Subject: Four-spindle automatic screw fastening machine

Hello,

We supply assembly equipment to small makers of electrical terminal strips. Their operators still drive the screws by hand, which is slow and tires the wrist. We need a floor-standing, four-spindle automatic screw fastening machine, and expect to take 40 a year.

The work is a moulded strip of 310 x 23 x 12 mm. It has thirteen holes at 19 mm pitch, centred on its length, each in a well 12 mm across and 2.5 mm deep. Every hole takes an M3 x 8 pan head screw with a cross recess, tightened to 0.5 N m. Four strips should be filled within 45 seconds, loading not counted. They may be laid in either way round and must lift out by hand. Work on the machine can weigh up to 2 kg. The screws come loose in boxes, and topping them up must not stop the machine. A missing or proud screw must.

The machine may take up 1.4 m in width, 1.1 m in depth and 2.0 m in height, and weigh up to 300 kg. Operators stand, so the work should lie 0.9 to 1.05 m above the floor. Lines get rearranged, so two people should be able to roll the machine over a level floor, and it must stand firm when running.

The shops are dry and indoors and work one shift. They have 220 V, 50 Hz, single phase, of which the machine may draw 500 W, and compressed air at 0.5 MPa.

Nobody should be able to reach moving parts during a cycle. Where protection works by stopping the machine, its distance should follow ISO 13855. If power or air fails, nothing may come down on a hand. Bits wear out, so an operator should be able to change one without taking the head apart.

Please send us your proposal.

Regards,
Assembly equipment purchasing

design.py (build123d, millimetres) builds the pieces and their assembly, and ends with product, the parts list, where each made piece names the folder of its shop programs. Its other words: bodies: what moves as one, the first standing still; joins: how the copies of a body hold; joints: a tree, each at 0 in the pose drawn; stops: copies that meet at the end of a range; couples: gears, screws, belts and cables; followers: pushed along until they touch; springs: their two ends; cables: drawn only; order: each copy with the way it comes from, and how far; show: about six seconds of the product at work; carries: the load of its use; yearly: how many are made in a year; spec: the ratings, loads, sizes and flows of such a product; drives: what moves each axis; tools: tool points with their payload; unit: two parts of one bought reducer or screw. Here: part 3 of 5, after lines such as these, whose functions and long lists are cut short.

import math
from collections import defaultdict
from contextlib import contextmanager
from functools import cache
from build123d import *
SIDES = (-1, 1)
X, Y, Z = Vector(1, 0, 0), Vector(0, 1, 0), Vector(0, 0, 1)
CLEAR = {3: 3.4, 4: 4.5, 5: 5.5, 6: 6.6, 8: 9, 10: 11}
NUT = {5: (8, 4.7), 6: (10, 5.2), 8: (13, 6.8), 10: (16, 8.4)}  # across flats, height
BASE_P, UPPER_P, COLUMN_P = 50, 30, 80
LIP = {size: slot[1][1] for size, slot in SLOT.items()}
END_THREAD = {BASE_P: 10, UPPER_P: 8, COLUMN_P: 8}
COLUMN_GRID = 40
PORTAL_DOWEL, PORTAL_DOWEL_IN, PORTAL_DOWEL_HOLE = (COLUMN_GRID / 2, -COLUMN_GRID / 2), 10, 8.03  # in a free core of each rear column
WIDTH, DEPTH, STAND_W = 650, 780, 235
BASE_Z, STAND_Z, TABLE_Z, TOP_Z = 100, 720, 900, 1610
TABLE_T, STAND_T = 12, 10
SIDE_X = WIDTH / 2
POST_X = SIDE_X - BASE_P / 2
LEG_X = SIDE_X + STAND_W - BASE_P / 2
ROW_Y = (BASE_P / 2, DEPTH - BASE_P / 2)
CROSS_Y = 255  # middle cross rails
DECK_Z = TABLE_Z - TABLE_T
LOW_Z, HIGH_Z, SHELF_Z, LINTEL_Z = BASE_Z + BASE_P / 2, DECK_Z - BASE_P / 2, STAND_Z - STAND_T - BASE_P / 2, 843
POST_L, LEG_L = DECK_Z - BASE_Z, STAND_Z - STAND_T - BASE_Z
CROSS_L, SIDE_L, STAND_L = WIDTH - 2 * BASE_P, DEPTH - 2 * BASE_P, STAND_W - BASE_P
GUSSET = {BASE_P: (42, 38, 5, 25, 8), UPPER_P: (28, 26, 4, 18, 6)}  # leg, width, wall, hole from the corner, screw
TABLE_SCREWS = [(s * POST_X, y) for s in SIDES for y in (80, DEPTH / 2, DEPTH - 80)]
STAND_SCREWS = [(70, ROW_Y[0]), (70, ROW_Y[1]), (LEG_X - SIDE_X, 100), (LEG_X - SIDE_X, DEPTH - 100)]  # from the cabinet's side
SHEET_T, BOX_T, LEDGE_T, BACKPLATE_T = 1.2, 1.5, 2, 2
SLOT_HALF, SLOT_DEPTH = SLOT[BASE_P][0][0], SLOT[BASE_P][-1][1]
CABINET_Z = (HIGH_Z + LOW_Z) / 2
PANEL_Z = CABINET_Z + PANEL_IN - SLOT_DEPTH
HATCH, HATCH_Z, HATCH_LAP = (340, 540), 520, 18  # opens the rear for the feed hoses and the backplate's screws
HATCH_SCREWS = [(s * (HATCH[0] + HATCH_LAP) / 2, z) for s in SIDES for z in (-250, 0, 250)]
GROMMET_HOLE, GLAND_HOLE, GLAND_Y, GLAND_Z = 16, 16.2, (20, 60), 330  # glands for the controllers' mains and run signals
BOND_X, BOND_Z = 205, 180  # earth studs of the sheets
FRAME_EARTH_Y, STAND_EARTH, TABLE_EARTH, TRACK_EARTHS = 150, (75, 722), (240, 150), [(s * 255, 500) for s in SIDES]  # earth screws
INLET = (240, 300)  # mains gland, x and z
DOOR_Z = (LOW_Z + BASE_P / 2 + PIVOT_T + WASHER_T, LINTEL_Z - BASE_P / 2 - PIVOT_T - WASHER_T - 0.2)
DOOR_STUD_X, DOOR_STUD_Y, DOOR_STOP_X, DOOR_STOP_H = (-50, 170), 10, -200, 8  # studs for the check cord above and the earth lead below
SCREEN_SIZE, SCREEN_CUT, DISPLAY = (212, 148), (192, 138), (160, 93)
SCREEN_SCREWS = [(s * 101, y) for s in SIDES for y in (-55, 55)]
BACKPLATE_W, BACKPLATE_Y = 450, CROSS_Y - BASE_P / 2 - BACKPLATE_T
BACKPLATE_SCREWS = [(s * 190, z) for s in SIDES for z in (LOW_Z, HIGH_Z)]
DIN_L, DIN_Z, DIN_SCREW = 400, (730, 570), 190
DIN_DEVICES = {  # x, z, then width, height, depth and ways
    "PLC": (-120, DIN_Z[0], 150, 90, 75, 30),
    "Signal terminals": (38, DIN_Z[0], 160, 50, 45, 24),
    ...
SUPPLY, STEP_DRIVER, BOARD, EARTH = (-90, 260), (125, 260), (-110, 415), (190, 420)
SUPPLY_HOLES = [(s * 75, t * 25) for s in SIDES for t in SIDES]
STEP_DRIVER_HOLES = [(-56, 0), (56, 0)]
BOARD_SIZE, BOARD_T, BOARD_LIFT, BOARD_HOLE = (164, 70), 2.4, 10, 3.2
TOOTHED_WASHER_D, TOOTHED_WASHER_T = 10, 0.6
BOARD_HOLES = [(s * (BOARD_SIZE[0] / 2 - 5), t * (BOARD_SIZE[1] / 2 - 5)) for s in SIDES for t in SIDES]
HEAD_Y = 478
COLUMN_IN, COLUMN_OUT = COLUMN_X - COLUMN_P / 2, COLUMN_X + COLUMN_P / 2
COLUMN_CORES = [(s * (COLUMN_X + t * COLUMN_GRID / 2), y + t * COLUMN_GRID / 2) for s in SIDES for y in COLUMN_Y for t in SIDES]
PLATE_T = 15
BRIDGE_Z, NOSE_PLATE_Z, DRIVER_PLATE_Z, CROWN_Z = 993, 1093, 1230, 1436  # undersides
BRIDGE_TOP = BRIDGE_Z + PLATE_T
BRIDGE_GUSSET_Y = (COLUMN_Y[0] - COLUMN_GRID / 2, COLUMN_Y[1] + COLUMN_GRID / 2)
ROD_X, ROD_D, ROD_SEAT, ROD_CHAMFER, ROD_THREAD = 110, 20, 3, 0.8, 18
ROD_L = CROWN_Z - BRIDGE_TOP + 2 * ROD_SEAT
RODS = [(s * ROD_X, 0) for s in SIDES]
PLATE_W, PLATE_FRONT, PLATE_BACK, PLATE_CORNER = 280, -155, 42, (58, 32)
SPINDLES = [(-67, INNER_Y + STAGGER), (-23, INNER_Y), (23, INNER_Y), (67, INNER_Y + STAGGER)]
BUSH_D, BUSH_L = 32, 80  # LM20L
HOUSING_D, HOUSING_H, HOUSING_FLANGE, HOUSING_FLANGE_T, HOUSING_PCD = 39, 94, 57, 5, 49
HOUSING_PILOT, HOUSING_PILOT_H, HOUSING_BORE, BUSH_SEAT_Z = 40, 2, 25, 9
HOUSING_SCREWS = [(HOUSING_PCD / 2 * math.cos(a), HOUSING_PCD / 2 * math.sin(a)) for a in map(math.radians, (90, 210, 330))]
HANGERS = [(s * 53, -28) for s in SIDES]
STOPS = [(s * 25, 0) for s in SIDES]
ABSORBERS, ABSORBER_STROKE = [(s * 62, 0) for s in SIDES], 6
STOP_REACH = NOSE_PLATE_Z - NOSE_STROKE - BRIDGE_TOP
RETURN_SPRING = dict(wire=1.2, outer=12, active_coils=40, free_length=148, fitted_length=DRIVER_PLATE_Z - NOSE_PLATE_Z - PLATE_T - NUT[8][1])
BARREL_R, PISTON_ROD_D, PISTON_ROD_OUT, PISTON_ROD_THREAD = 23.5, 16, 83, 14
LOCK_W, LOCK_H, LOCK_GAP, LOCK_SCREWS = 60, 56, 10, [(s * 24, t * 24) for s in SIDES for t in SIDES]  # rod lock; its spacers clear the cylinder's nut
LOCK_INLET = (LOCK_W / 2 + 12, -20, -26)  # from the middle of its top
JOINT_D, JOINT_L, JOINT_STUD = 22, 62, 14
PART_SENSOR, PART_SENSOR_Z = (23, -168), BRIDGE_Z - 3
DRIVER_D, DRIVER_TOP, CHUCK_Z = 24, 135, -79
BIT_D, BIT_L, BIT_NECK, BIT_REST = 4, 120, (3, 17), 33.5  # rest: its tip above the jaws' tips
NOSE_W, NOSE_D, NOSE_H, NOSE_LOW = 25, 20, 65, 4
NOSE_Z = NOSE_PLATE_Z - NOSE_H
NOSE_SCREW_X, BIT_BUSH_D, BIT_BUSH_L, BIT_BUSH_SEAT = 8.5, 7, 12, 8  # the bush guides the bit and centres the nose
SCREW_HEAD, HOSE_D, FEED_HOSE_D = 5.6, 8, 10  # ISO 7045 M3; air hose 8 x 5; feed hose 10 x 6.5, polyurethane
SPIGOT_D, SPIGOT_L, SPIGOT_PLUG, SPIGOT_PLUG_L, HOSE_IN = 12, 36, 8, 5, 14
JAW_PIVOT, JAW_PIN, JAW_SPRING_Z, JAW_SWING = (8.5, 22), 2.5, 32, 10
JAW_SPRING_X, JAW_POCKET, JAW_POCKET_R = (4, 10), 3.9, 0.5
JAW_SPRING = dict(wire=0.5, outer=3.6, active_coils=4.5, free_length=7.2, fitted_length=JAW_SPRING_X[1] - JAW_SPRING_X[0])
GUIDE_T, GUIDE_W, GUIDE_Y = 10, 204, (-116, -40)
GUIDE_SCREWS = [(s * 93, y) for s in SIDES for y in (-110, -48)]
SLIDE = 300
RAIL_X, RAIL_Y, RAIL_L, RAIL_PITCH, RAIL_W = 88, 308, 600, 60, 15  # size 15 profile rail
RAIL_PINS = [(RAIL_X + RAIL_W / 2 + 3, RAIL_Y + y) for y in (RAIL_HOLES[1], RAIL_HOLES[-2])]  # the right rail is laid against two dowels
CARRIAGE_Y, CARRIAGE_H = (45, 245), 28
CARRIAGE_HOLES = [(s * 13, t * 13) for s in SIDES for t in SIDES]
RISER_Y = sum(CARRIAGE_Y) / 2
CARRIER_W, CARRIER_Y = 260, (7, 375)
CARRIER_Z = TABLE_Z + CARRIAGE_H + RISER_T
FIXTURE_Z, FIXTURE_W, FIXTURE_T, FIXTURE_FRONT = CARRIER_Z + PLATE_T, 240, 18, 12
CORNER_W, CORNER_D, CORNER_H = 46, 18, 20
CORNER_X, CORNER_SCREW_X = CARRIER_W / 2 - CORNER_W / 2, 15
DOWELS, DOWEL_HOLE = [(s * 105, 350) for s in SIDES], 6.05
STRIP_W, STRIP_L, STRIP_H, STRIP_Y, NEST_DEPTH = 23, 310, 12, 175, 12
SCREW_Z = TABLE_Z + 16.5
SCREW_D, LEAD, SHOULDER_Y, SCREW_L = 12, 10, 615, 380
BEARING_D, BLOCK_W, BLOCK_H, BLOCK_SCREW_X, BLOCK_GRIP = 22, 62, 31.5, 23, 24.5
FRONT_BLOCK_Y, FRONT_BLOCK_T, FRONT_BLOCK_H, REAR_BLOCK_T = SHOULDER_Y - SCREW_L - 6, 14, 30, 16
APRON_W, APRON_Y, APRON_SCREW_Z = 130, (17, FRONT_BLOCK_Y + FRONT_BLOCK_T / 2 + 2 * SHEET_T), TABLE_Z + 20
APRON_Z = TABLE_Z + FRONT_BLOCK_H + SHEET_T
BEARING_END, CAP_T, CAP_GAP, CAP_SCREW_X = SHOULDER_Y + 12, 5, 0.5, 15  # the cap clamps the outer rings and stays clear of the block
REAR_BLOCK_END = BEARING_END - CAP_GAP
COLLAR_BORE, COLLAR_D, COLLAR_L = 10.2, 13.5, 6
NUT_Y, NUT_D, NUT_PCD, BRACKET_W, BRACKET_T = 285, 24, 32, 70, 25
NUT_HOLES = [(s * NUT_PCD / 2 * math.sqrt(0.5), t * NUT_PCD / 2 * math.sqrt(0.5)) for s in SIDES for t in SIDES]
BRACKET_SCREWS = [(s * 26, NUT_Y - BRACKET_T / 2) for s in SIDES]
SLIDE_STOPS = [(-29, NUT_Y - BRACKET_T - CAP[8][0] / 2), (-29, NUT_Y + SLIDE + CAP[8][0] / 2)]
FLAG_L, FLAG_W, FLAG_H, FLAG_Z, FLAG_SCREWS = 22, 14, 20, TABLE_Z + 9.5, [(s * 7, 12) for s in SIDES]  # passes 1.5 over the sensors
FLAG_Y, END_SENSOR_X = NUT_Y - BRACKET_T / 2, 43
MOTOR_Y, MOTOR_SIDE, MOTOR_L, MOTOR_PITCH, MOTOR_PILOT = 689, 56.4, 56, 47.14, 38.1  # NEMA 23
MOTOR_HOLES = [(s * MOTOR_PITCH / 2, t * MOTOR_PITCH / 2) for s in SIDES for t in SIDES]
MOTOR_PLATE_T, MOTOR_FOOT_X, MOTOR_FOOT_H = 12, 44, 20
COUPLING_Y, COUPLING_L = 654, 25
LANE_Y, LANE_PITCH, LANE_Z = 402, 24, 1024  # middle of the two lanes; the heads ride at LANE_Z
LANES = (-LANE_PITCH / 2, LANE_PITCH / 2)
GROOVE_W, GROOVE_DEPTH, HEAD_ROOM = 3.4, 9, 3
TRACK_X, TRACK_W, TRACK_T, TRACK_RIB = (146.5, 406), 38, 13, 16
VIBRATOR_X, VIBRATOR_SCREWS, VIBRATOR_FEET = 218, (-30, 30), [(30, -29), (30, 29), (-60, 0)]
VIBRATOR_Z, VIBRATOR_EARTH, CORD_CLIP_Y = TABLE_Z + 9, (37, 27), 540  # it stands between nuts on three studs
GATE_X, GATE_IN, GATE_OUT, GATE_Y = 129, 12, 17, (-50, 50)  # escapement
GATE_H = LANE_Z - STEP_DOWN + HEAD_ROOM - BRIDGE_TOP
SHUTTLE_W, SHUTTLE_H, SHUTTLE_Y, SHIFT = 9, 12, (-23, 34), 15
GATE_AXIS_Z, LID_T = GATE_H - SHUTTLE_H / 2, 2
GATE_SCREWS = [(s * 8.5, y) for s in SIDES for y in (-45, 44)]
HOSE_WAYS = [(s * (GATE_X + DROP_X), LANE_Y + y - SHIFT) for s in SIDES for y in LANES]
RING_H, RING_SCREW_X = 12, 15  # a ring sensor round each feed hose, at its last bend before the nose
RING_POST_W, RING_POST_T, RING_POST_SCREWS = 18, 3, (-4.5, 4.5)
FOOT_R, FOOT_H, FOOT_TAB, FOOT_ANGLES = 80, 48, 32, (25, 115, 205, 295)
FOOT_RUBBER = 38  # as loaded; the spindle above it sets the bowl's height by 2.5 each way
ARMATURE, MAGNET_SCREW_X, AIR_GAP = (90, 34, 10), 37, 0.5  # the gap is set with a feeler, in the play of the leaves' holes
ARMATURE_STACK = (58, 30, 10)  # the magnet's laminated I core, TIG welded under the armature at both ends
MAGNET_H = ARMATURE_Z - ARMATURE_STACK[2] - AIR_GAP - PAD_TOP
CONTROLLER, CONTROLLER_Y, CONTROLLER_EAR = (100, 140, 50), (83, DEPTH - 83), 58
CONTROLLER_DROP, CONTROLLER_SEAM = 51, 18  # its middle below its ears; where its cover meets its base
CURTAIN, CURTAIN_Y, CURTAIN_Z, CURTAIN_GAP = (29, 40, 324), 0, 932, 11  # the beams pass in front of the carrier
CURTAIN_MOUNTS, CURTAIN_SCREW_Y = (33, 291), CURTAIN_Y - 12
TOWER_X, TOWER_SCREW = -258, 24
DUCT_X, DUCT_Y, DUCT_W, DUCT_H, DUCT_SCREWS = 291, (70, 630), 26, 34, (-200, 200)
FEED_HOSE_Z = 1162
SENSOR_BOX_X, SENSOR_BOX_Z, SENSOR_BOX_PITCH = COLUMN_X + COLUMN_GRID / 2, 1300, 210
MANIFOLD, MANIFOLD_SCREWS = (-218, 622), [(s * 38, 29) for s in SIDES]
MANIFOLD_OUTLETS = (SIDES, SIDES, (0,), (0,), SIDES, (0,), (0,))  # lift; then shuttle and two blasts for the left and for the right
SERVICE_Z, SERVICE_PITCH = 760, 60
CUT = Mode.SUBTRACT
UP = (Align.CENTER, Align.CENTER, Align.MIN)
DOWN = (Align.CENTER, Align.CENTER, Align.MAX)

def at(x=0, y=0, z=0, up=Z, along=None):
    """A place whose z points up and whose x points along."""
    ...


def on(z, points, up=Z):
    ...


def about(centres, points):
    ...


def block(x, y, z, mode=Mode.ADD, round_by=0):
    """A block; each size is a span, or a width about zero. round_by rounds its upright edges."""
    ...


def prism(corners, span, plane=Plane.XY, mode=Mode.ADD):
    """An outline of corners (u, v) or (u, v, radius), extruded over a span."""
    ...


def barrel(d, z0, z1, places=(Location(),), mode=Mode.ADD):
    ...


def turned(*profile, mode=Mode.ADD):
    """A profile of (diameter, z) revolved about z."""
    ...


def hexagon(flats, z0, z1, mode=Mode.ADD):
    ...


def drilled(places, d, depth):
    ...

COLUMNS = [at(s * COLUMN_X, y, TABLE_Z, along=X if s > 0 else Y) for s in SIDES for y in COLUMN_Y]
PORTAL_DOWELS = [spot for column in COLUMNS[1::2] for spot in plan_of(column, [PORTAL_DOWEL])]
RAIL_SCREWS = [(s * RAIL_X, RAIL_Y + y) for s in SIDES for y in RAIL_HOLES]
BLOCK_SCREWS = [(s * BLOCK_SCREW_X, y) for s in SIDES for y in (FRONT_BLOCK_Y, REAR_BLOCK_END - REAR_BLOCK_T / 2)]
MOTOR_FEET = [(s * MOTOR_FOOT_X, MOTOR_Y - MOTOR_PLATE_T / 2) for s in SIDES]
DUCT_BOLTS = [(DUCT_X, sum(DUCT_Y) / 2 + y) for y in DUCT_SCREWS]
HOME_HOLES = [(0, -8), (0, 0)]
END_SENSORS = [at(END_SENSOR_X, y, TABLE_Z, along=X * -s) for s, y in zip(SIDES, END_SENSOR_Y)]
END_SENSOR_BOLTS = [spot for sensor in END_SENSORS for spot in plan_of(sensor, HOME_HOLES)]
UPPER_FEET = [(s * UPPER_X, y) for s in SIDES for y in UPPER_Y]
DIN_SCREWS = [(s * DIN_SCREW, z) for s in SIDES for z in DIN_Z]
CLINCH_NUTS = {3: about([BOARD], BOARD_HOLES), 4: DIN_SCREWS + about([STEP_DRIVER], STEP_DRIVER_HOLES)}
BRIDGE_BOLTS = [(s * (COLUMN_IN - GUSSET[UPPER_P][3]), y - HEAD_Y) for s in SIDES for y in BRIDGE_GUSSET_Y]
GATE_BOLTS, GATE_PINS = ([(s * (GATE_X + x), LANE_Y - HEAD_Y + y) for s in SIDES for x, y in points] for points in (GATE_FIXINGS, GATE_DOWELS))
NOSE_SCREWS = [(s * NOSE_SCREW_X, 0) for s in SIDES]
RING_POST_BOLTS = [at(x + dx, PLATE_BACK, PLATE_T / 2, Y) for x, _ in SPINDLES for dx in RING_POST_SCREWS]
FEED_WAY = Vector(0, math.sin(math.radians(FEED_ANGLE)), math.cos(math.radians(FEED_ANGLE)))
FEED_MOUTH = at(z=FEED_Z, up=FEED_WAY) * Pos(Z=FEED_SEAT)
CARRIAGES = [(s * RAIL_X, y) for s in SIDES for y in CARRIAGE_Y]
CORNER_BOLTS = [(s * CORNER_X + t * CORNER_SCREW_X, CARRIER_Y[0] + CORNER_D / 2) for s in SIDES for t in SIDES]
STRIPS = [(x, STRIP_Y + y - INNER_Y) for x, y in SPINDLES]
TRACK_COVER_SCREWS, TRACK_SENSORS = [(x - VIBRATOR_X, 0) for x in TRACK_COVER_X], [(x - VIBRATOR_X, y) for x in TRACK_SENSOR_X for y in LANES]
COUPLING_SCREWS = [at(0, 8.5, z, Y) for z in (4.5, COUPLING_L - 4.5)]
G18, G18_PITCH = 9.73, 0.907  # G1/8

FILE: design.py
def make_floating_joint():
    with BuildPart() as joint:
        turned((0, -JOINT_STUD), (10, -JOINT_STUD), (10, 0), (JOINT_D, 0), (JOINT_D, JOINT_L - 12), (0, JOINT_L - 12))
        hexagon(19, JOINT_L - 12, JOINT_L)
        drilled([at(z=JOINT_L)], 12, PISTON_ROD_THREAD + 3)
    return joint.part


def make_rod_lock():
    """Its top is z = 0, and its valve stands on its +x side."""
    x, y, z = LOCK_INLET
    with BuildPart() as lock:
        block(LOCK_W, LOCK_W, (-LOCK_H, 0), round_by=4)
        block((LOCK_W / 2, x + 12), 20, (z - 20, z + 20))
        barrel(12, 10, -y, [at(x, 0, z, -Y)])  # inlet
        drilled([at()], PISTON_ROD_D + 0.2, LOCK_H)
        drilled(on(0, LOCK_SCREWS), 5, 12)
    return lock.part


def make_fitting(thread, thread_l, flats, height, tube):
    with BuildPart() as fitting:
        hexagon(flats, 0, height / 3)
        turned((0, -thread_l), (thread, -thread_l), (thread, 0), (flats - 0.4, 0), (flats - 0.4, height - 3), (tube + 3, height - 3), (tube + 3, height), (0, height))
        barrel(tube, 3, height, mode=CUT)
        barrel(tube - 2, -thread_l, 3, mode=CUT)
    return fitting.part


def make_hose_clamp():
    with BuildPart() as clamp:
        barrel(SPIGOT_D + 1.2, 0, 6)
        block(7, (-SPIGOT_D / 2 - 6, 0), (0, 6))  # lugs
        barrel(5, -6, 6, [at(0, -SPIGOT_D / 2 - 3.2, 3, X)])  # screw and nut
        barrel(SPIGOT_D, 0, 6, mode=CUT)
    return clamp.part


def make_throttle():
    with BuildPart() as throttle:
        add(make_fitting(G18, 6, 13, 22, 6))
        barrel(7, 5, 16, [at(z=12, up=Y)])  # needle
    return throttle.part


def make_blast_throttle():
    with BuildPart() as throttle:
        add(make_fitting(5, 3.5, 9, 20, 4))
        barrel(5, 3, 16, [at(z=11, up=Y)])  # needle
    return throttle.part


def make_gate_throttle():
    with BuildPart() as throttle:  # its hexagon turns clear of the escapement's body
        add(make_fitting(5, 3.5, 8, 20, 4))
        barrel(5, 3, 16, [at(z=11, up=Y)])  # needle
    return throttle.part


def make_driver_body():
    with BuildPart() as driver:
        barrel(DRIVER_D, -5, 102)
    return driver.part


def make_driver_ends():
    """Clutch case, inlet cap and reversing knob."""
    with BuildPart() as ends:
        turned((10.1, -30), (10.1, CHUCK_Z + 3), (18, CHUCK_Z + 3), (21.5, CHUCK_Z + 22), (21.5, -5), (0, -5), (0, -30))
        turned((0, 102), (DRIVER_D, 102), (DRIVER_D, 108), (22, 110), (22, 120), (17, 121), (17, DRIVER_TOP), (0, DRIVER_TOP))
        drilled([at(z=DRIVER_TOP)], G18, 8)
        knob = [Rot(Z=20) * at(-DRIVER_D / 2, 0, 87, -X)]
        barrel(5, 0, 4, knob)
        barrel(9, 4, 10, knob)
    return ends.part


BIT_TOP = NOSE_Z + BIT_REST + BIT_L - DRIVER_PLATE_Z - PLATE_T


def make_driver_spindle():
    with BuildPart() as spindle:
        barrel(10, CHUCK_Z, -30.1)
        barrel(BIT_D + 0.04, CHUCK_Z, BIT_TOP, mode=CUT)
        block(5, (0.52, 3), (BIT_TOP - 4.9, BIT_TOP))  # drives the bit's flat
        with Locations((0, -BIT_D / 2 - 0.6, BIT_TOP - 9)):
            Sphere(1)  # detent ball
    return spindle.part


def make_bit():
    neck, neck_l = BIT_NECK
    groove = BIT_L - 9
    with BuildPart() as bit:
        turned((0, 0), (0.8, 0), (neck, 2.5), (neck, neck_l), (BIT_D, neck_l + 2), (BIT_D, groove - 0.9), (3, groove - 0.9), (3, groove + 0.9), (BIT_D, groove + 0.9), (BIT_D, BIT_L), (0, BIT_L))
        block(5, (0.5, 3), (BIT_L - 5, BIT_L), CUT)
        with GridLocations(2.7, 2.7, 2, 2):
            Box(2, 2, 4, align=UP, mode=CUT)  # cross tip
    return bit.part


def make_absorber_body():
    with BuildPart() as absorber:
        barrel(8, 0, 50)
        barrel(3.1, 0, 2, mode=CUT)
        barrel(5, 2, 14, mode=CUT)
    return absorber.part


def make_absorber_plunger():
    with BuildPart() as plunger:
        barrel(3, -ABSORBER_STROKE - 1, 2)
        barrel(4.9, 2, 14 - ABSORBER_STROKE)
    return plunger.part


GATE_PORTS = (5, 52)


def make_gate_cylinder():
    """Its shoulder is z = 0, its rod points to -z and its ports to +x."""
    with BuildPart() as cylinder:
        barrel(11, 0, 57)
        for z in GATE_PORTS:
            block((-6, 8), 12, (z - 5, z + 5))
        barrel(8, -8, 0)
        barrel(4.1, -8, 12, mode=CUT)
        barrel(10, 12, 45, mode=CUT)
        drilled([at(8, 0, z, X) for z in GATE_PORTS], 5, 5)
    return cylinder.part


def make_gate_rod():
    with BuildPart() as rod:
        barrel(9.8, 12 + SHIFT, 45)
        barrel(4, SHUTTLE_Y[1] - GATE_Y[1] - 10, 12 + SHIFT)
    return rod.part


VALVE_OUTLET_Z = (13, 33)
VALVE_OUTLETS = [at(0, 30, z, Y) for z in VALVE_OUTLET_Z]


def make_driver_valves():
    """Two valves on one base; z = 0 lies on the column and y points up."""
    with BuildPart() as valves:
        block(COLUMN_GRID + 16, 30, (0, 4), round_by=3)
        block(26, 60, (0, 46))
        block(22, (-62, -30), (2, 21))
        block(22, (-62, -30), (25, 44))
        barrel(15, 13, 28, [at(0, 22, 30, X), at(0, 22, 30, -X)])  # inlet at either end
        drilled(on(4, [(s * COLUMN_GRID / 2, 0) for s in SIDES]), CLEAR[6], 4)
        drilled(VALVE_OUTLETS, G18, 8)
    return valves.part


MANIFOLD_STATIONS, VALVE_TOP, CHECK_PLATE = [19 * k for k in range(-3, 4)], 49, 12
BLAST_OUTLETS = [at(x, 0, VALVE_TOP) for x, rows in zip(MANIFOLD_STATIONS, MANIFOLD_OUTLETS) if len(rows) == 1]


def make_valve_manifold():
    """The lift valve has two coils, and stands on the plate of its pilot check valve."""
    with BuildPart() as manifold:
        block(142, 44, (0, 22))
        block(92, (0, 36), (0, 6), round_by=4)
        for k, (x, rows) in enumerate(zip(MANIFOLD_STATIONS, MANIFOLD_OUTLETS)):
            top = VALVE_TOP + CHECK_PLATE * (k == 0)
            block((x - 9, x + 9), 44, (22, top))
            for s in SIDES if k == 0 else SIDES[:1]:
                block((x - 8, x + 8), (22 * s, 50 * s), (top - 25, top + 3))  # coil
            if len(rows) > 1:
                barrel(11, 0, 13, on(top, [(x, 9.5 * row) for row in rows]))
        barrel(14, 22, 34, [at(0, 0, 14, Y)])  # inlet
        drilled(BLAST_OUTLETS, 5, 5)
        drilled(on(6, MANIFOLD_SCREWS), CLEAR[5], 6)
    return manifold.part


SERVICE = {"shut-off": -66, "regulator": -30, "dump": 28, "dry air": 53, "switch": 70, "lubricator": 102, "end": 124}  # along the air's way


def make_service_unit():
    """Its modules hang in a row on one bracket; y points up."""
    with BuildPart() as unit:
        block(40, SERVICE_PITCH + 24, (0, 2), round_by=4)
        block((-80, SERVICE["end"]), 36, (2, 46))
        barrel(36, 18, 95, [at(SERVICE[name], 0, 26, -Y) for name in ("regulator", "lubricator")])
        barrel(28, 18, 58, [at(SERVICE["regulator"], 0, 26, Y)])
        barrel(18, 18, 40, [at(SERVICE[name], 0, 26, Y) for name in ("shut-off", "switch", "lubricator")])
        barrel(36, 46, 64, [at(SERVICE["regulator"])])  # gauge
        barrel(12, 80, 108, [at(z=24, up=-X)])  # plug for the shop's air line
        drilled(on(2, [(0, s * SERVICE_PITCH / 2) for s in SIDES]), CLEAR[6], 2)
    return unit.part


def make_dump_valve():
    """Coil and silencer of the service unit's dump and soft-start module."""
    with BuildPart() as valve:
        block((SERVICE["dump"] - 12, SERVICE["dump"] + 12), (18, 62), (11, 41), round_by=2)
        barrel(16, 18, 52, [at(SERVICE["dump"], 0, 26, -Y)])
    return valve.part


# ======================================================================== bought units: feeders
def make_feeder_foot():
    with BuildPart() as foot:
        turned((0, 0), (46, 0), (46, 14), (38, 18), (38, FOOT_RUBBER), (8, FOOT_RUBBER), (8, FOOT_H + 12), (0, FOOT_H + 12))
        hexagon(13, FOOT_RUBBER, FOOT_RUBBER + 3.5)  # turns the spindle in the mount
        block((0, FOOT_TAB + 9), 22, (0, 4), round_by=6)
        drilled([at(FOOT_TAB, 0, 4)], CLEAR[6], 4)
    return foot.part


def make_feeder_magnet():
    with BuildPart() as magnet:
        block(88, 36, (0, 6), round_by=8)
        block(*ARMATURE_STACK[:2], (6, MAGNET_H))
        block(44, 56, (18, MAGNET_H - 12), round_by=8)  # coil
        drilled(on(6, [(s * MAGNET_SCREW_X, 0) for s in SIDES]), CLEAR[6], 6)
    return magnet.part


def make_armature_stack():
    with BuildPart() as stack:
        block(*ARMATURE_STACK[:2], (-ARMATURE_STACK[2], 0))
    return stack.part


VIBRATOR_H = LANE_Z - TRACK_T - VIBRATOR_Z
VIBRATOR_EARTHS = {s: at(VIBRATOR_EARTH[0], 20 * s, VIBRATOR_EARTH[1], Y * s) for s in SIDES}


def make_track_vibrator():
    with BuildPart() as vibrator:
        block(100, 44, (0, 8), round_by=4)
        block((16, 44), 74, (0, 8), round_by=4)
        block((-68, 0), 18, (0, 8), round_by=4)
        block(92, 40, (8, 36))
        block(50, 36, (36, VIBRATOR_H - 22))  # magnet
        block((-36, 56), TRACK_W, (VIBRATOR_H - 18, VIBRATOR_H))
        for x in (-50, 42):  # leaves
            prism([(x, 10), (x + 5, 10), (x + 17, VIBRATOR_H - 2), (x + 12, VIBRATOR_H - 2)], (-17, 17), Plane.XZ)
        drilled(on(8, VIBRATOR_FEET), CLEAR[6], 8)
        drilled(VIBRATOR_EARTHS.values(), 5, 12)
        drilled(on(VIBRATOR_H, [(x, 0) for x in VIBRATOR_SCREWS]), 4, 10)
    return vibrator.part


def make_controller_case():
    """z = 0 lies on the frame, and y points up from the ears."""
    w, h, d = CONTROLLER
    with BuildPart() as case:
        for inset, span in ((0, (0, CONTROLLER_SEAM)), (0.8, (CONTROLLER_SEAM, CONTROLLER_SEAM + 1)), (0, (CONTROLLER_SEAM + 1, d))):
            block(w - 2 * inset, (inset - CONTROLLER_DROP - h / 2, h / 2 - CONTROLLER_DROP - inset), span, round_by=2)
        block(2 * CONTROLLER_EAR + 16, 20, (0, 2), round_by=3)
        drilled(on(2, [(s * CONTROLLER_EAR, 0) for s in SIDES]), CLEAR[6], 2)
    return case.part


def make_controller_knobs():
    with BuildPart() as knobs:
        barrel(17, 0, 16, on(CONTROLLER[2], [(0, 4), (0, -22)]))
    return knobs.part


def make_controller_switch():
    with BuildPart() as switch:
        block(20, (-58, -44), (CONTROLLER[2], CONTROLLER[2] + 7), round_by=1)
    return switch.part


# ======================================================================== bought units: controls
def make_touch_panel():
    with BuildPart() as panel:
        block(*SCREEN_SIZE, (0, 6), round_by=5)
        chamfer(panel.faces().sort_by(Axis.Z)[-1].edges(), 1)
        block(SCREEN_CUT[0] - 1, SCREEN_CUT[1] - 1, (-34, 0), round_by=2)
        block(DISPLAY[0] + 20, DISPLAY[1] + 20, (5.2, 6), CUT, 2)
        block(*DISPLAY, (4, 6), CUT)
        barrel(3, 5, 6.4, on(0, [(x, 61) for x in (-71, -60, -49)]))  # status lamps
        drilled(on(0, SCREEN_SCREWS, -Z), 3, 4.5)
    return panel.part


def make_display():
    with BuildPart() as display:
        block(*DISPLAY, (4, 5))
    return display.part


def make_button_body():
    with BuildPart() as button:
        turned((0, -28), (12, -28), (12, -16), (16, -16), (16, 0), (21, 0), (21, 4), (0, 4))
    return button.part


def make_button_cap():
    with BuildPart() as cap:
        turned((0, 4), (18, 4), (18, 9), (15, 11), (0, 11))
    return cap.part


def make_stop_body():
    with BuildPart() as stop:
        turned((0, -45), (20, -45), (20, -16), (22, -16), (22, 0), (30, 0), (30, 8), (0, 8))
    return stop.part


def make_stop_mushroom():
    with BuildPart() as head:
        turned((0, 8), (24, 8), (24, 18), (40, 20), (40, 28), (34, 32), (0, 33))
    return head.part


CURTAIN_HOLES = [at(CURTAIN[0] / 2, s * (CURTAIN_Y - CURTAIN_SCREW_Y), z, X) for s in SIDES for z in CURTAIN_MOUNTS]


def make_curtain_housing():
    """Its window looks to -x."""
    w, d, h = CURTAIN
    with BuildPart() as housing:
        block(w, d, (0, h), round_by=2)
        block((-w / 2, 2 - w / 2), d - 10, (0, h), CUT)
        drilled(CURTAIN_HOLES, 5, 11)
    return housing.part


def make_curtain_ends():
    """End caps and filter window."""
    w, d, h = CURTAIN
    with BuildPart() as ends:
        block(w, d, (-6, 0), round_by=2)
        block(w, d, (h, h + 12), round_by=2)
        block((-w / 2, 2 - w / 2), d - 10, (0, h))
        barrel(19, h + 12, h + 20)
    return ends.part


PLUG_TOP = CURTAIN[2] + 56


def make_curtain_plug():
    z = CURTAIN[2] + 20
    with BuildPart() as plug:
        turned((0, z), (18, z), (18, z + 10), (15, z + 11), (15, z + 26), (11, PLUG_TOP), (0, PLUG_TOP))
    return plug.part


def make_tower_foot():
    with BuildPart() as foot:
        turned((0, 0), (68, 0), (68, 4), (34, 4), (24, 14), (18, 14), (18, 55), (50, 62), (50, 80), (0, 80))
        drilled(on(4, [(s * TOWER_SCREW, 0) for s in SIDES]), CLEAR[6], 4)
    return foot.part


TIER = 35


def make_tower_lamp():
    with BuildPart() as lamp:
        turned((0, 0), (50, 0), (50, TIER - 2), (46, TIER), (0, TIER))
    return lamp.part


def make_barrel_sensor(d, length):
    with BuildPart() as sensor:
        barrel(d, 0, length)
    return sensor.part


def make_ring_sensor():
    with BuildPart() as sensor:
        block((-9, RING_SCREW_X + 6), 18, (0, RING_H), round_by=2)
        drilled([at(z=RING_H)], FEED_HOSE_D + 0.5, RING_H)
        drilled([at(RING_SCREW_X, 0, RING_H)], CLEAR[4], RING_H)
    return sensor.part


def make_reed_switch():
    with BuildPart() as switch:
        block(8, (BARREL_R, BARREL_R + 8), 22)
    return switch.part


def make_reed_band():
    with BuildPart() as band:
        for grow, mode in ((0.4, Mode.ADD), (0, CUT)):
            barrel(2 * (BARREL_R + grow), -2, 2, mode=mode)
            block(8 + 2 * grow, (0, BARREL_R + 8 + grow), 4, mode)
    return band.part


def make_home_sensor():
    with BuildPart() as sensor:
        block(10, (-14, 16), (0, 8), round_by=1)
        drilled(on(8, HOME_HOLES), CLEAR[3], 8)
    return sensor.part


SENSOR_PORTS = [15 * (k - 5.5) for k in range(12)]

def make_sensor_box():
    with BuildPart() as box:
        block(30, SENSOR_BOX_PITCH + 16, (0, 4), round_by=4)
        block(30, SENSOR_BOX_PITCH - 20, (4, 20), round_by=4)
        barrel(10, 20, 34, on(0, [(0, y) for y in SENSOR_PORTS]))
        drilled(on(4, [(0, s * SENSOR_BOX_PITCH / 2) for s in SIDES]), CLEAR[6], 4)
    return box.part


DUCT_L = DUCT_Y[1] - DUCT_Y[0]


def make_cable_duct():
    with BuildPart() as duct:
        block(DUCT_W, DUCT_L, (0, DUCT_H))
        block(DUCT_W - 3, DUCT_L, (2, DUCT_H), CUT)
        for s in SIDES:
            block((s * (DUCT_W / 2 - 0.6), s * DUCT_W), DUCT_L, (DUCT_H - 4, DUCT_H - 2), CUT)  # grooves for the lid
        with Locations((0, 0, 17)):
            with GridLocations(0, 20, 1, 27):
                Box(DUCT_W, 7, 18, mode=CUT)
        drilled(on(2, [(0, y) for y in DUCT_SCREWS]), CLEAR[4], 2)
    return duct.part


def make_duct_lid():
    w = DUCT_W / 2
    half = [(w, 0), (w, -2), (w - 0.5, -2), (w, -4), (w + 1.2, -4), (w + 1.2, 1.2)]
    with BuildPart() as lid:
        prism(half + [(-x, z) for x, z in half[::-1]], (-DUCT_L / 2, DUCT_L / 2), Plane.XZ)
    return lid.part


def make_din_rail():
    half = [(13.5, 0), (13.5, 6.5), (17.5, 6.5), (17.5, 7.5), (12.5, 7.5), (12.5, 1)]  # EN 60715, 35 x 7.5
    with BuildPart() as rail:
        prism(half + [(-y, z) for y, z in half[::-1]], (-DIN_L / 2, DIN_L / 2), Plane.YZ)
        drilled(on(1, [(s * DIN_SCREW, 0) for s in SIDES]), CLEAR[4], 1)
    return rail.part


def make_din_device(width, height, depth, ways):
    """A housing that clips onto the rail, with a row of terminals on each shoulder."""
    with BuildPart() as device:
        block(width, height, (4, 0.7 * depth))
        block(width, height / 2, (0.7 * depth, depth))
        prism([(-17.5, 4), (-17, 6.5), (-17.5, 6.5), (-17.5, 7.5), (17.5, 7.5), (17.5, 6.5), (17, 6.5), (17.5, 4)], (-width, width), Plane.YZ, CUT)
        with Locations((0, 0, 0.7 * depth)):
            with GridLocations(width / ways, 0.75 * height, ways, 2):
                Box(4, 5, 3, align=DOWN, mode=CUT)
    return device.part


def make_power_supply():
    with BuildPart() as supply:
        block(215, 115, (0, 30))
        block((90.5, 107.5), 100, (16, 30), CUT)
        with Locations((-8, 0, 30)):
            with GridLocations(16, 50, 11, 2):
                Box(4, 40, 2, mode=CUT)
        drilled(on(0, SUPPLY_HOLES, -Z), 4, 5)
    return supply.part


def make_stepper_driver():
    with BuildPart() as driver:
        block(122, 76, (0, 3), round_by=3)
        block(100, 76, (3, 34))
        block(86, (38, 48), (10, 24))
        drilled(on(3, STEP_DRIVER_HOLES), CLEAR[4], 3)
    return driver.part


# ======================================================================== places of the copies, in the order of assembly
PLACES, BODIES, JOINS, ORDER = defaultdict(list), defaultdict(list), [], []
JOINTS, END_STOPS, SPRINGS, DRIVES = [], [], [], []
benches, owners = [ORDER], ["frame"]


def xyz(where):
    return [round(v, 3) for v in (where.position if isinstance(where, Location) else where)]


def turn(place, way):
    """A direction of a place, in the machine's frame."""
    return (place * Pos(way)).position - place.position


def last(piece):
    return f"{piece}-{len(PLACES[piece])}"


def new_copy(piece, place, owner=None):
    PLACES[piece].append(place)
    BODIES[owner or owners[-1]].append(last(piece))
    return last(piece)


def put(piece, places, way=Z, travel=40, join=None, out=(), **how):
    """Fits copies, each coming from `way` in its own frame; `out` are the further moves to the open; join is (other copy, kind)."""
    steps = defaultdict(list)
    for place in places if isinstance(places, list) else [places]:
        steps[tuple(xyz(turn(place, way)))].append(new_copy(piece, place))
        if join:
            JOINS.append([last(piece), *join])
    benches[-1].extend({"put": names, "path": [xyz(move) for move in (Vector(side) * travel, *out)], **how} for side, names in steps.items())
    return last(piece)


def unit(place, parts, way=Z, travel=60):
    """Fits a bought unit; each part is a piece, or (piece, the body that it moves with)."""
    names = [new_copy(part, place) if isinstance(part, str) else new_copy(part[0], place, part[1]) for part in parts]
    benches[-1].append({"put": names, "from": xyz(turn(place, way)), "travel": travel})
    return names


def screws(kind, m, length, places, *out, clear=2):
    return put(f"{kind} M{m}x{length}", places, travel=length + clear, out=out)


@contextmanager
def group(name, *path):
    """What is built aside; path leads from its place outward."""
    benches.append([])
    yield
    name = f"{name} {sum(step.get('group', '').startswith(name) for step in ORDER) + 1}"
    ORDER.append({"group": name, "steps": benches.pop()})
    benches[-1].append({"put": ["@" + name], "path": [xyz(move) for move in path]})


@contextmanager
def body(name):
    owners.append(name)
    yield
    owners.pop()


def joint(name, kind, carrier, moves, place, way, span=None, ends=(), **more):
    """ends: the two copies that meet at each end of the span."""
    JOINTS.append({"name": name, "type": kind, "on": carrier, "moves": moves, "at": xyz(place), "axis": xyz(turn(place, way)), **more})
    if span:
        JOINTS[-1]["range"] = [0, span]
    END_STOPS.extend({"joint": name, "at": value, "between": list(pair)} for value, pair in zip((0, span), ends))


def spring(piece, sizes, place, low, high, travel=40):
    SPRINGS.append({"copy": put(piece, place, travel=travel), "from": [low, xyz(place)], "to": [high, xyz(place * Pos(Z=sizes["fitted_length"]))]})


# Screws and rod threads in feeders, tracks, escapements, head and screw drive are set with medium thread locker.
CAP_SCREW, BUTTON_SCREW, HEXAGON_BOLT = "Cap screw", "Button screw", "Hexagon bolt"


@contextmanager
def on_slots(size, seats, kind, m, length, grip, *out, clear=2):
    """Hammer nuts go in first and their screws last. Each seat lies on a profile's face, with x along the slot."""
    for seat in seats:
        put(f"Hammer nut {size} M{m}", seat * Pos(Z=-LIP[size]), travel=15, turn={"at": xyz(seat), "axis": xyz(turn(seat, Z)), "angle": 90})
    yield
    screws(kind, m, length, [seat * Pos(Z=grip) for seat in seats], *out, clear=clear)


def local(place, spots):
    return [place * spot for spot in spots]


def fit_rail(piece, size, length, place):
    """A rail with a screw in each end, whose head slides into a slot."""
    put(piece, place)
    screws(BUTTON_SCREW, END_THREAD[size], 25 if size == BASE_P else 20, local(place, [at(z=-LIP[size], up=-Z), at(z=length + LIP[size])]))


def fit_gusset(size, corner):
    _, _, wall, hole, m = GUSSET[size]
    aside = turn(corner, Y) * math.copysign(60, turn(corner, Y).dot(corner.position - Y * DEPTH / 2))
    with on_slots(size, local(corner, [at(hole), at(z=hole, up=X, along=Z)]), CAP_SCREW, m, 2 * m, wall, aside, clear=hole):
        put(f"Gusset {size}", corner, (X + Z).normalized())


def fit_cross_rail(y, z):
    with group("cross rail", Z * (TABLE_Z + BASE_P - z)):
        fit_rail("Cross rail", BASE_P, CROSS_L, at(-CROSS_L / 2, y, z, X))


def fit_deck(z):
    with group("deck", Z * (TABLE_Z + BASE_P - z)):
        fit_rail("Cross rail", BASE_P, CROSS_L, at(-CROSS_L / 2, CROSS_Y, z, X))
        for s in SIDES:
            with group("side rail", Y * CROSS_Y):
                fit_rail("Side rail", BASE_P, SIDE_L, at(s * POST_X, BASE_P, z, Y))


def on_backplate(points, lift=0):
    return [at(x, BACKPLATE_Y - lift, z, -Y) for x, z in points]


PANEL_X, PANEL_Y = POST_X + SLOT_HALF, ROW_Y[1] + SLOT_HALF  # outer faces
REAR_HATCH = at(0, PANEL_Y, HATCH_Z, -Y)
FRAME_EARTHS = {s: at(s * CROSS_L / 2, FRAME_EARTH_Y, LOW_Z, X * -s) for s in SIDES}
STAND_EARTHS = {s: at(s * (SIDE_X + STAND_EARTH[0]), STAND_EARTH[1], STAND_Z) for s in SIDES}
SIDE_STUDS = {s: at(s * (PANEL_X - SHEET_T), DEPTH / 2, BOND_Z, X * -s) for s in SIDES}
BOND_STUDS = {s: on_backplate([(s * BOND_X, BOND_Z)])[0] for s in SIDES}
REAR_STUD = at(-BOND_X, PANEL_Y - SHEET_T, BOND_Z, -Y)
CORD_STUD, DOOR_STUD = at(DOOR_STUD_X[0], DOOR_STUD_Y, DOOR_Z[1] - SHEET_T, -Z), at(DOOR_STUD_X[1], DOOR_STUD_Y, DOOR_Z[0] + SHEET_T)
DOOR_STOP = at(DOOR_STOP_X, ROW_Y[0], LINTEL_Z - BASE_P / 2, -Z)


def fit_stud_nuts(place):
    """The first washer bites through the coat; up to three ring lugs go between the nuts."""
    for lift in (0, TOOTHED_WASHER_T + NUT[5][1]):
        put("Toothed washer", place * Pos(Z=lift))
        put("Nut M5", place * Pos(Z=lift + TOOTHED_WASHER_T))


def fit_stud(place, t=SHEET_T):
    """A stud on the inner face of a sheet."""
    screws(BUTTON_SCREW, 5, 16, place * at(z=-t, up=-Z))
    fit_stud_nuts(place)


def fit_earth_screw(place):
    put("Toothed washer", place, travel=15)
    screws(CAP_SCREW, 5, 10, place * Pos(Z=TOOTHED_WASHER_T))


def fit_panel(piece, place, width):
    """Slides a panel down its two posts, and wedges it there."""
    panel = put(piece, place, Y, POST_L)
    for s in SIDES:
        mouth = place * at(s * width / 2, 0, SHEET_T, Y * s, Z)
        post = min(range(4), key=lambda k: (PLACES["Cabinet post"][k].position - mouth.position).length)
        put("Panel gasket", mouth, -Y, 12, join=(f"Cabinet post-{post + 1}", "snap"))
    return panel


def fit_gland(place):
    put("Mains gland", place)
    put("Gland nut", place * at(z=-SHEET_T, up=-Z))


def build_cabinet():
    feet = on(BASE_Z, [(s * POST_X, y) for s in SIDES for y in ROW_Y])
    put("Cabinet post", feet)
    for y in ROW_Y:
        fit_cross_rail(y, LOW_Z)
    fit_deck(LOW_Z)
    for s in SIDES:
        fit_panel("Side panel", at(s * PANEL_X, DEPTH / 2, PANEL_Z, X * -s, Y * -s), SIDE_L)
        fit_stud(SIDE_STUDS[s])
        for y in [t * y for t in SIDES for y in GLAND_Y]:
            fit_gland(at(s * PANEL_X, DEPTH / 2 + y, GLAND_Z, X * s))
        with on_slots(BASE_P, [FRAME_EARTHS[s]], CAP_SCREW, 5, 12, TOOTHED_WASHER_T + 1):
            put("Earth washer", FRAME_EARTHS[s])
            put("Toothed washer", FRAME_EARTHS[s] * Pos(Z=1))
    panel = fit_panel("Rear panel", at(0, PANEL_Y, PANEL_Z, -Y), CROSS_L)
    put("Clinch nut M4", local(REAR_HATCH, on(SHEET_T, HATCH_SCREWS)), join=(panel, "press"))
    fit_stud(REAR_STUD)
    fit_gland(at(INLET[0], PANEL_Y, INLET[1], Y))
    fit_cross_rail(ROW_Y[0], LINTEL_Z)
    fit_cross_rail(ROW_Y[1], HIGH_Z)
    fit_deck(HIGH_Z)
    for foot in feet:
        with group("foot", Z * -40):
            put("Levelling foot", foot)
            put("Nut M10", foot * Pos(Z=-NUT[10][1]))


def build_stand(s):
    with group("stand", X * s * 60):
        put("Stand leg", on(BASE_Z, [(s * LEG_X, y) for y in ROW_Y]))
        for z in (LOW_Z, SHELF_Z):
            with group("side rail", Z * (STAND_Z + BASE_P - z)):
                fit_rail("Side rail", BASE_P, SIDE_L, at(s * LEG_X, BASE_P, z, Y))
        put("Stand rail", [at(s * SIDE_X, y, z, X * s) for y in ROW_Y for z in (LOW_Z, SHELF_Z)], -Z)
        corners = [(y, z + up * BASE_P / 2, Z * up) for y in ROW_Y for z, up in ((LOW_Z, 1), (SHELF_Z, -1))]
        for corner in corners:
            fit_gusset(BASE_P, at(s * (SIDE_X + STAND_L), *corner, X * -s))
        for t in SIDES:
            fit_gusset(BASE_P, at(s * LEG_X, DEPTH / 2 + t * SIDE_L / 2, LOW_Z + BASE_P / 2, Z, Y * -t))
        for y in ROW_Y:
            unit(at(s * LEG_X, y, BASE_Z, along=X - Y), ["Castor fork", "Castor wheel"], -Z)
    for corner in corners:
        fit_gusset(BASE_P, at(s * SIDE_X, *corner, X * s))
    seats = [at(s * (SIDE_X + x), y, STAND_Z - STAND_T, along=X if y in ROW_Y else Y) for x, y in STAND_SCREWS]
    with on_slots(BASE_P, seats, BUTTON_SCREW, 8, 20, STAND_T):
        put("Stand plate", at(s * SIDE_X, 0, STAND_Z - STAND_T / 2, Z * s, X * s), Z * s)
    put("Long grommet", on(STAND_Z, [(s * (SIDE_X + CONTROLLER[2] / 2), y) for y in CONTROLLER_Y]))
    fit_earth_screw(STAND_EARTHS[s])


def build_electrics():
    behind = at(z=-BACKPLATE_T, up=-Z)
    with on_slots(BASE_P, on_backplate(BACKPLATE_SCREWS, -BACKPLATE_T), BUTTON_SCREW, 6, 12, BACKPLATE_T, Y * -120, Z * POST_L), group("backplate", Y * -15, Z * POST_L):
        put("Backplate", on_backplate([(0, CABINET_Z)], -BACKPLATE_T))
        for m, points in CLINCH_NUTS.items():
            put(f"Clinch nut M{m}", [place * behind for place in on_backplate(points)], join=("Backplate-1", "press"))
        for stud in BOND_STUDS.values():
            fit_stud(stud, BACKPLATE_T)
        put("DIN rail", on_backplate([(0, z) for z in DIN_Z]))
        screws(BUTTON_SCREW, 4, 6, on_backplate(DIN_SCREWS, 1))
        for device, (x, z, *_) in DIN_DEVICES.items():
            put(device, on_backplate([(x, z)]), join=(f"DIN rail-{DIN_Z.index(z) + 1}", "snap"))
        put("Power supply", on_backplate([SUPPLY]))
        screws(BUTTON_SCREW, 4, 6, [place * behind for place in on_backplate(about([SUPPLY], SUPPLY_HOLES))])
        put("Stepper driver", on_backplate([STEP_DRIVER]))
        screws(BUTTON_SCREW, 4, 8, on_backplate(about([STEP_DRIVER], STEP_DRIVER_HOLES), 3))
        put("Board spacer", on_backplate(about([BOARD], BOARD_HOLES)))
        put("Valve board", on_backplate([BOARD], BOARD_LIFT))
        screws(CAP_SCREW, 3, 16, on_backplate(about([BOARD], BOARD_HOLES), BOARD_LIFT + BOARD_T))
        put("Earth stud", on_backplate([EARTH])[0] * behind)
        fit_stud_nuts(on_backplate([EARTH])[0])


def build_table():
    seats = [at(x, y, DECK_Z, along=Y) for x, y in TABLE_SCREWS]
    with on_slots(BASE_P, seats, BUTTON_SCREW, 8, 16, TABLE_T - 7), group("table", Z * 60):
        put("Table", at(z=TABLE_Z))
        put("Rail dowel", on(TABLE_Z - 11, RAIL_PINS), join=("Table-1", "press"))
        for place in [at(*TABLE_EARTH, DECK_Z, -Z), *on(TABLE_Z, TRACK_EARTHS)]:
            fit_earth_screw(place)
        for front, rear, dowel in zip(COLUMNS[::2], COLUMNS[1::2], PORTAL_DOWELS):
            put("Column", front)
            with group("column", Z * 40):
                ends = [at(*dowel, TABLE_Z + PORTAL_DOWEL_IN, -Z), at(*dowel, CROWN_Z - PORTAL_DOWEL_IN)]
                put("Portal dowel", ends, join=(put("Column", rear), "press"))
        screws(CAP_SCREW, 8, 30, on(DECK_Z, COLUMN_CORES, -Z))
        put("Upper post", on(TABLE_Z, UPPER_FEET))
        screws(CAP_SCREW, 8, 25, on(DECK_Z + 8.2, UPPER_FEET, -Z))
    duct = at(DUCT_X, sum(DUCT_Y) / 2, TABLE_Z)
    put("Cable duct", duct)
    screws(BUTTON_SCREW, 4, 8, on(TABLE_Z + 2, DUCT_BOLTS))
    put("Duct lid", duct * Pos(Z=DUCT_H), join=("Cable duct-1", "snap"))


def on_screw(y, way=Y):
    return at(0, y, SCREW_Z, way)


def fit_bearing(number, place):
    inner, _ = unit(place, [(f"Bearing {number} inner ring", "ball screw"), f"Bearing {number} outer ring"])
    JOINS.append([inner, "Ball screw-1", "press"])


def build_slide():
    put("Guide rail", on(TABLE_Z, [(s * RAIL_X, RAIL_Y) for s in SIDES]))
    screws(CAP_SCREW, 4, 20, on(TABLE_Z + RAIL_W - 5.3, RAIL_SCREWS))
    put("Slide stop screw", on(TABLE_Z, SLIDE_STOPS))
    put("Home sensor", END_SENSORS[0])
    put("Limit sensor", END_SENSORS[1])
    screws(CAP_SCREW, 3, 16, on(TABLE_Z + 8, END_SENSOR_BOLTS))
    nut, coupling, motor = on_screw(NUT_Y, -Y), on_screw(COUPLING_Y + COUPLING_L, -Y), on_screw(MOTOR_Y, -Y)
    with group("screw drive", Z * 60):
        benches[-1].append({"put": [new_copy("Ball screw", on_screw(SHOULDER_Y, -Y), "ball screw"), new_copy("Ball nut", nut, "slide")]})
        with body("slide"):
            put("Nut bracket", on_screw(NUT_Y, Z), -Y, NUT_Y)
            screws(CAP_SCREW, 4, 20, local(nut, on(-10, NUT_HOLES, -Z)))
            flag = at(BRACKET_W / 2, FLAG_Y, FLAG_Z)
            put("Slide flag", flag, X)
            screws(BUTTON_SCREW, 3, 8, [flag * at(BOX_T, y, z, X) for y, z in FLAG_SCREWS])
        put("Rear bearing block", on_screw(REAR_BLOCK_END - REAR_BLOCK_T / 2, Z), Y, 60)
        for y in (SHOULDER_Y, (SHOULDER_Y + BEARING_END) / 2):
            fit_bearing(6900, on_screw(y))
        put("Bearing cap", on_screw(BEARING_END))
        screws(CAP_SCREW, 3, 16, local(on_screw(BEARING_END), on(CAP_T, [(s * CAP_SCREW_X, 0) for s in SIDES])))
        with body("ball screw"):
            put("Bearing collar", on_screw(BEARING_END))
            put("Bearing lock nut", on_screw(BEARING_END + COLLAR_L))
            put("Coupling", coupling, -Z)
        fit_bearing(608, on_screw(SHOULDER_Y - SCREW_L, -Y))
        put("Front bearing block", on_screw(FRONT_BLOCK_Y, Z), -Y)
    screws(CAP_SCREW, 5, 35, on(TABLE_Z + BLOCK_GRIP, BLOCK_SCREWS))
    put("Slide apron", at(0, sum(APRON_Y) / 2, APRON_Z, -Z), -Z)
    screws(BUTTON_SCREW, 4, 8, [at(s * APRON_W / 2, FRONT_BLOCK_Y, APRON_SCREW_Z, X * s) for s in SIDES])
    with group("motor", Y * 90):
        put("Motor plate", motor)
        unit(motor, ["Motor caps", "Motor stator", "Motor encoder", ("Motor shaft", "ball screw")], -Z)
        screws(CAP_SCREW, 4, 16, local(motor, on(-5, MOTOR_HOLES, -Z)))
    screws(CAP_SCREW, 5, 30, on(TABLE_Z + MOTOR_FOOT_H, MOTOR_FEET))
    with body("ball screw"):
        put("Set screw", local(coupling, COUPLING_SCREWS))
    with body("slide"):
        for x, y in CARRIAGES[::-1]:
            unit(at(x, y, TABLE_Z), ["Carriage", "Carriage seals"], -Y, y + 40)
        put("Riser strip", on(TABLE_Z + CARRIAGE_H, [(s * RAIL_X, RISER_Y) for s in SIDES]))
        with group("carrier", Z * 60):
            put("Carrier", at(z=CARRIER_Z))
            put("Fixture dowel", on(FIXTURE_Z - 10, DOWELS), join=("Carrier-1", "press"))
            put("Corner block", on(FIXTURE_Z, [(s * CORNER_X, CARRIER_Y[0] + CORNER_D / 2) for s in SIDES]))
            screws(CAP_SCREW, 4, 20, on(CARRIER_Z + 4.5, CORNER_BOLTS, -Z))
        screws(CAP_SCREW, 4, 16, on(FIXTURE_Z - 8.3, about(CARRIAGES, CARRIAGE_HOLES)))
        screws(CAP_SCREW, 5, 20, on(FIXTURE_Z - 5.5, BRACKET_SCREWS))
        put("Fixture", at(z=FIXTURE_Z))
        screws(CAP_SCREW, 5, 25, [at(s * CORNER_X, CARRIER_Y[0] + 5.5, FIXTURE_Z + FIXTURE_T / 2, -Y) for s in SIDES])
        put("Workpiece", on(FIXTURE_Z + FIXTURE_T - NEST_DEPTH, STRIPS), join=("Fixture-1", "rests"))
    joint("slide", "slide", "frame", "slide", nut, -Z, SLIDE, [("Nut bracket-1", f"Slide stop screw-{k}") for k in (1, 2)])
    joint("ball screw", "hinge", "frame", "ball screw", motor, Z)
    DRIVES.append({"joint": "slide", "by": ["Motor stator-1", "Motor shaft-1"], "rated": 150, "peak": 650, "speed": 200})


def head(z, points=((0, 0),), up=Z):
    return on(z, about([(0, HEAD_Y)], points), up)


def gate_cylinder(s):
    return at(s * GATE_X, LANE_Y + GATE_Y[1], BRIDGE_TOP + GATE_AXIS_Z, Y, X * -s)


def gate_ports(s):
    """The two blast ports of an escapement, then those of its cylinder."""
    blasts = [at(s * (GATE_X - GATE_IN), LANE_Y + y - SHIFT, BRIDGE_TOP + GATE_AXIS_Z, X * -s) for y in LANES]
    return blasts + local(gate_cylinder(s), [at(8, 0, z, X) for z in GATE_PORTS])


def clamp_hose(k):
    put("Hose clamp", PLACES["Feed spigot"][k] * Pos(Z=SPIGOT_L - 7), travel=15, join=(f"Feed spigot-{k + 1}", "clamp"))


HAND = {-1: "left", 1: "right"}


def build_escapement(s):
    seat, shuttle = at(s * GATE_X, LANE_Y, BRIDGE_TOP), f"{HAND[s]} shuttle"
    with group("escapement", Z * 60):
        gate = put(f"{HAND[s].title()} escapement body", seat)
        put("Feed spigot", on(BRIDGE_TOP, [way for way in HOSE_WAYS if way[0] * s > 0], -Z), join=(gate, "glue"))
        with body(shuttle):
            put("Shuttle", seat * at(z=GATE_AXIS_Z, up=Z * s, along=X * s), Z * s)
        cylinder = unit(gate_cylinder(s), ["Gate cylinder", ("Gate rod", shuttle)])
        *blasts, front, rear = gate_ports(s)
        put("Small fitting", blasts)
        put("Gate throttle", [front * Rot(Z=180), rear])  # they set the shuttle's speed; their needles point away from the guide rod
    put("Escapement lid", seat * at(z=GATE_H + LID_T / 2, up=Z * s, along=X * s), Z * s)
    screws(BUTTON_SCREW, 3, 8, local(seat, on(GATE_H + LID_T, GATE_SCREWS)))
    joint(shuttle, "slide", "frame", shuttle, gate_cylinder(s), -Z, SHIFT, [cylinder, (last("Shuttle"), gate)])
    DRIVES.append({"joint": shuttle, "by": cylinder, "rated": 33, "peak": 39, "speed": 150})


def build_bridge():
    _, _, wall, hole, m = GUSSET[UPPER_P]
    corners = [at(s * COLUMN_IN, y, BRIDGE_TOP, along=X * -s) for s in SIDES for y in BRIDGE_GUSSET_Y]
    with on_slots(COLUMN_P, [corner * at(z=hole, up=X, along=Z) for corner in corners], CAP_SCREW, m, 16, wall), group("bridge", Z * 500):
        put("Bridge plate", head(BRIDGE_Z))
        put(f"Gusset {UPPER_P}", corners)
        screws(CAP_SCREW, m, 16, head(BRIDGE_TOP + wall, BRIDGE_BOLTS))
        put("Nose guard", head(BRIDGE_TOP))
        screws(CAP_SCREW, 4, 16, head(BRIDGE_TOP + GUIDE_T - 4.5, GUIDE_SCREWS))
        put("Part sensor", head(PART_SENSOR_Z, [PART_SENSOR]))
        put("Sensor nut M5", head(BRIDGE_TOP, [PART_SENSOR]))
        put("Escapement dowel", head(BRIDGE_TOP - 10, GATE_PINS), join=("Bridge plate-1", "press"))
        for s in SIDES:
            build_escapement(s)
        screws(CAP_SCREW, 4, 20, head(BRIDGE_Z, GATE_BOLTS, -Z))
        for k in range(len(HOSE_WAYS)):
            clamp_hose(k)
        put("Guide rod", head(BRIDGE_TOP - ROD_SEAT, RODS))
        screws(CAP_SCREW, 8, 25, head(BRIDGE_Z, RODS, -Z))


VIBRATORS = {s: at(s * VIBRATOR_X, LANE_Y, VIBRATOR_Z, along=X * s) for s in SIDES}
CORD_CLIPS = {s: at(s * SIDE_X, CORD_CLIP_Y, HIGH_Z, X * s, Y * s) for s in SIDES}


def build_track(s):
    foot = VIBRATORS[s]
    cover = foot * Pos(Z=LANE_Z + HEAD_ROOM - VIBRATOR_Z)
    put("Jack stud", local(foot, on(16, VIBRATOR_FEET)))
    put("Nut M6", local(foot, on(-NUT[6][1], VIBRATOR_FEET)))
    put("Track vibrator", foot)
    put("Nut M6", local(foot, on(8, VIBRATOR_FEET)))
    fit_earth_screw(foot * VIBRATOR_EARTHS[s])
    with on_slots(BASE_P, [CORD_CLIPS[s]], CAP_SCREW, 5, 12, 2):
        put("Cord clip", CORD_CLIPS[s])
    put("Track", cover * Pos(Z=-HEAD_ROOM))
    screws(CAP_SCREW, 4, 20, local(cover, on(-4.5, [(x, 0) for x in VIBRATOR_SCREWS])))
    put("Track cover", cover)
    screws(BUTTON_SCREW, 4, 8, local(cover, on(LID_T, TRACK_COVER_SCREWS)))
    for piece, z in (("Track sensor", 0), ("Sensor nut M4", LID_T)):
        put(piece, local(cover, on(z, TRACK_SENSORS)))


def fit_bushes(z):
    for place in head(z + PLATE_T, RODS):
        put("Bush housing", place)
        put("Linear bush", place * Pos(Z=BUSH_SEAT_Z), travel=HOUSING_H)
        put("Circlip", place * Pos(Z=BUSH_SEAT_Z + BUSH_L))
    screws(CAP_SCREW, 4, 16, head(z + PLATE_T + HOUSING_FLANGE_T, about(RODS, HOUSING_SCREWS)))


RING_SENSORS = [at(x, HEAD_Y + PLATE_BACK + RING_POST_T, FEED_HOSE_Z, Y, -Z) for x, _ in SPINDLES]


def build_nose_plate():
    top = NOSE_PLATE_Z + PLATE_T
    with body("nose plate"), group("nose plate", Z * ROD_L):
        put("Nose plate", head(NOSE_PLATE_Z))
        fit_bushes(NOSE_PLATE_Z)
        for k, tip in enumerate(head(NOSE_Z, SPINDLES)):
            with group("nose", Z * -4.5, FEED_WAY * -40):
                nose = put("Nose", tip)
                put("Feed spigot", tip * FEED_MOUTH, join=(nose, "glue"))
                put("Bit bush", tip * Pos(Z=NOSE_H - BIT_BUSH_SEAT), join=(nose, "press"))
                for n, side in enumerate((tip, tip * Rot(Z=180)), 2 * k + 1):
                    spring("Jaw spring", JAW_SPRING, side * at(JAW_SPRING_X[0], 0, JAW_SPRING_Z, X), "nose plate", f"jaw {n}")
                    with body(f"jaw {n}"):
                        jaw = put("Jaw", side, X)
                    pivot = side * at(JAW_PIVOT[0], 0, JAW_PIVOT[1], -Y)
                    put("Jaw pin", pivot * Pos(Z=-NOSE_D / 2), join=(nose, "press"))
                    joint(f"jaw {n}", "hinge", "nose plate", f"jaw {n}", pivot, Z, JAW_SWING, [(jaw, nose)] * 2)
            clamp_hose(len(HOSE_WAYS) + k)
        screws(CAP_SCREW, 4, 16, head(top - 4.5, about(SPINDLES, NOSE_SCREWS)))
        put("Ring sensor post", [at(x, HEAD_Y + PLATE_BACK, NOSE_PLATE_Z, -Y) for x, _ in SPINDLES], -Z)
        screws(BUTTON_SCREW, 4, 10, [at(0, HEAD_Y + RING_POST_T, NOSE_PLATE_Z) * bolt for bolt in RING_POST_BOLTS])
        put("Ring sensor", RING_SENSORS)
        screws(CAP_SCREW, 4, 16, [ring * at(RING_SCREW_X, 0, RING_H) for ring in RING_SENSORS])
        put("Nut M8", head(top, STOPS + HANGERS))
        put("Nose stop screw", head(NOSE_PLATE_Z - STOP_REACH + 50, STOPS), travel=60)
        for s, place in zip(SIDES, head(NOSE_PLATE_Z - STOP_REACH + 1, ABSORBERS)):
            plunger = f"{HAND[s]} absorber"
            absorber = unit(place, ["Absorber body", ("Absorber plunger", plunger)])
            joint(plunger, "slide", "nose plate", plunger, place, Z, ABSORBER_STROKE, [absorber] * 2)
        put("Absorber nut", head(top, ABSORBERS))
        for place in head(top + NUT[8][1], HANGERS):
            spring("Return spring", RETURN_SPRING, place, "nose plate", "driver plate")
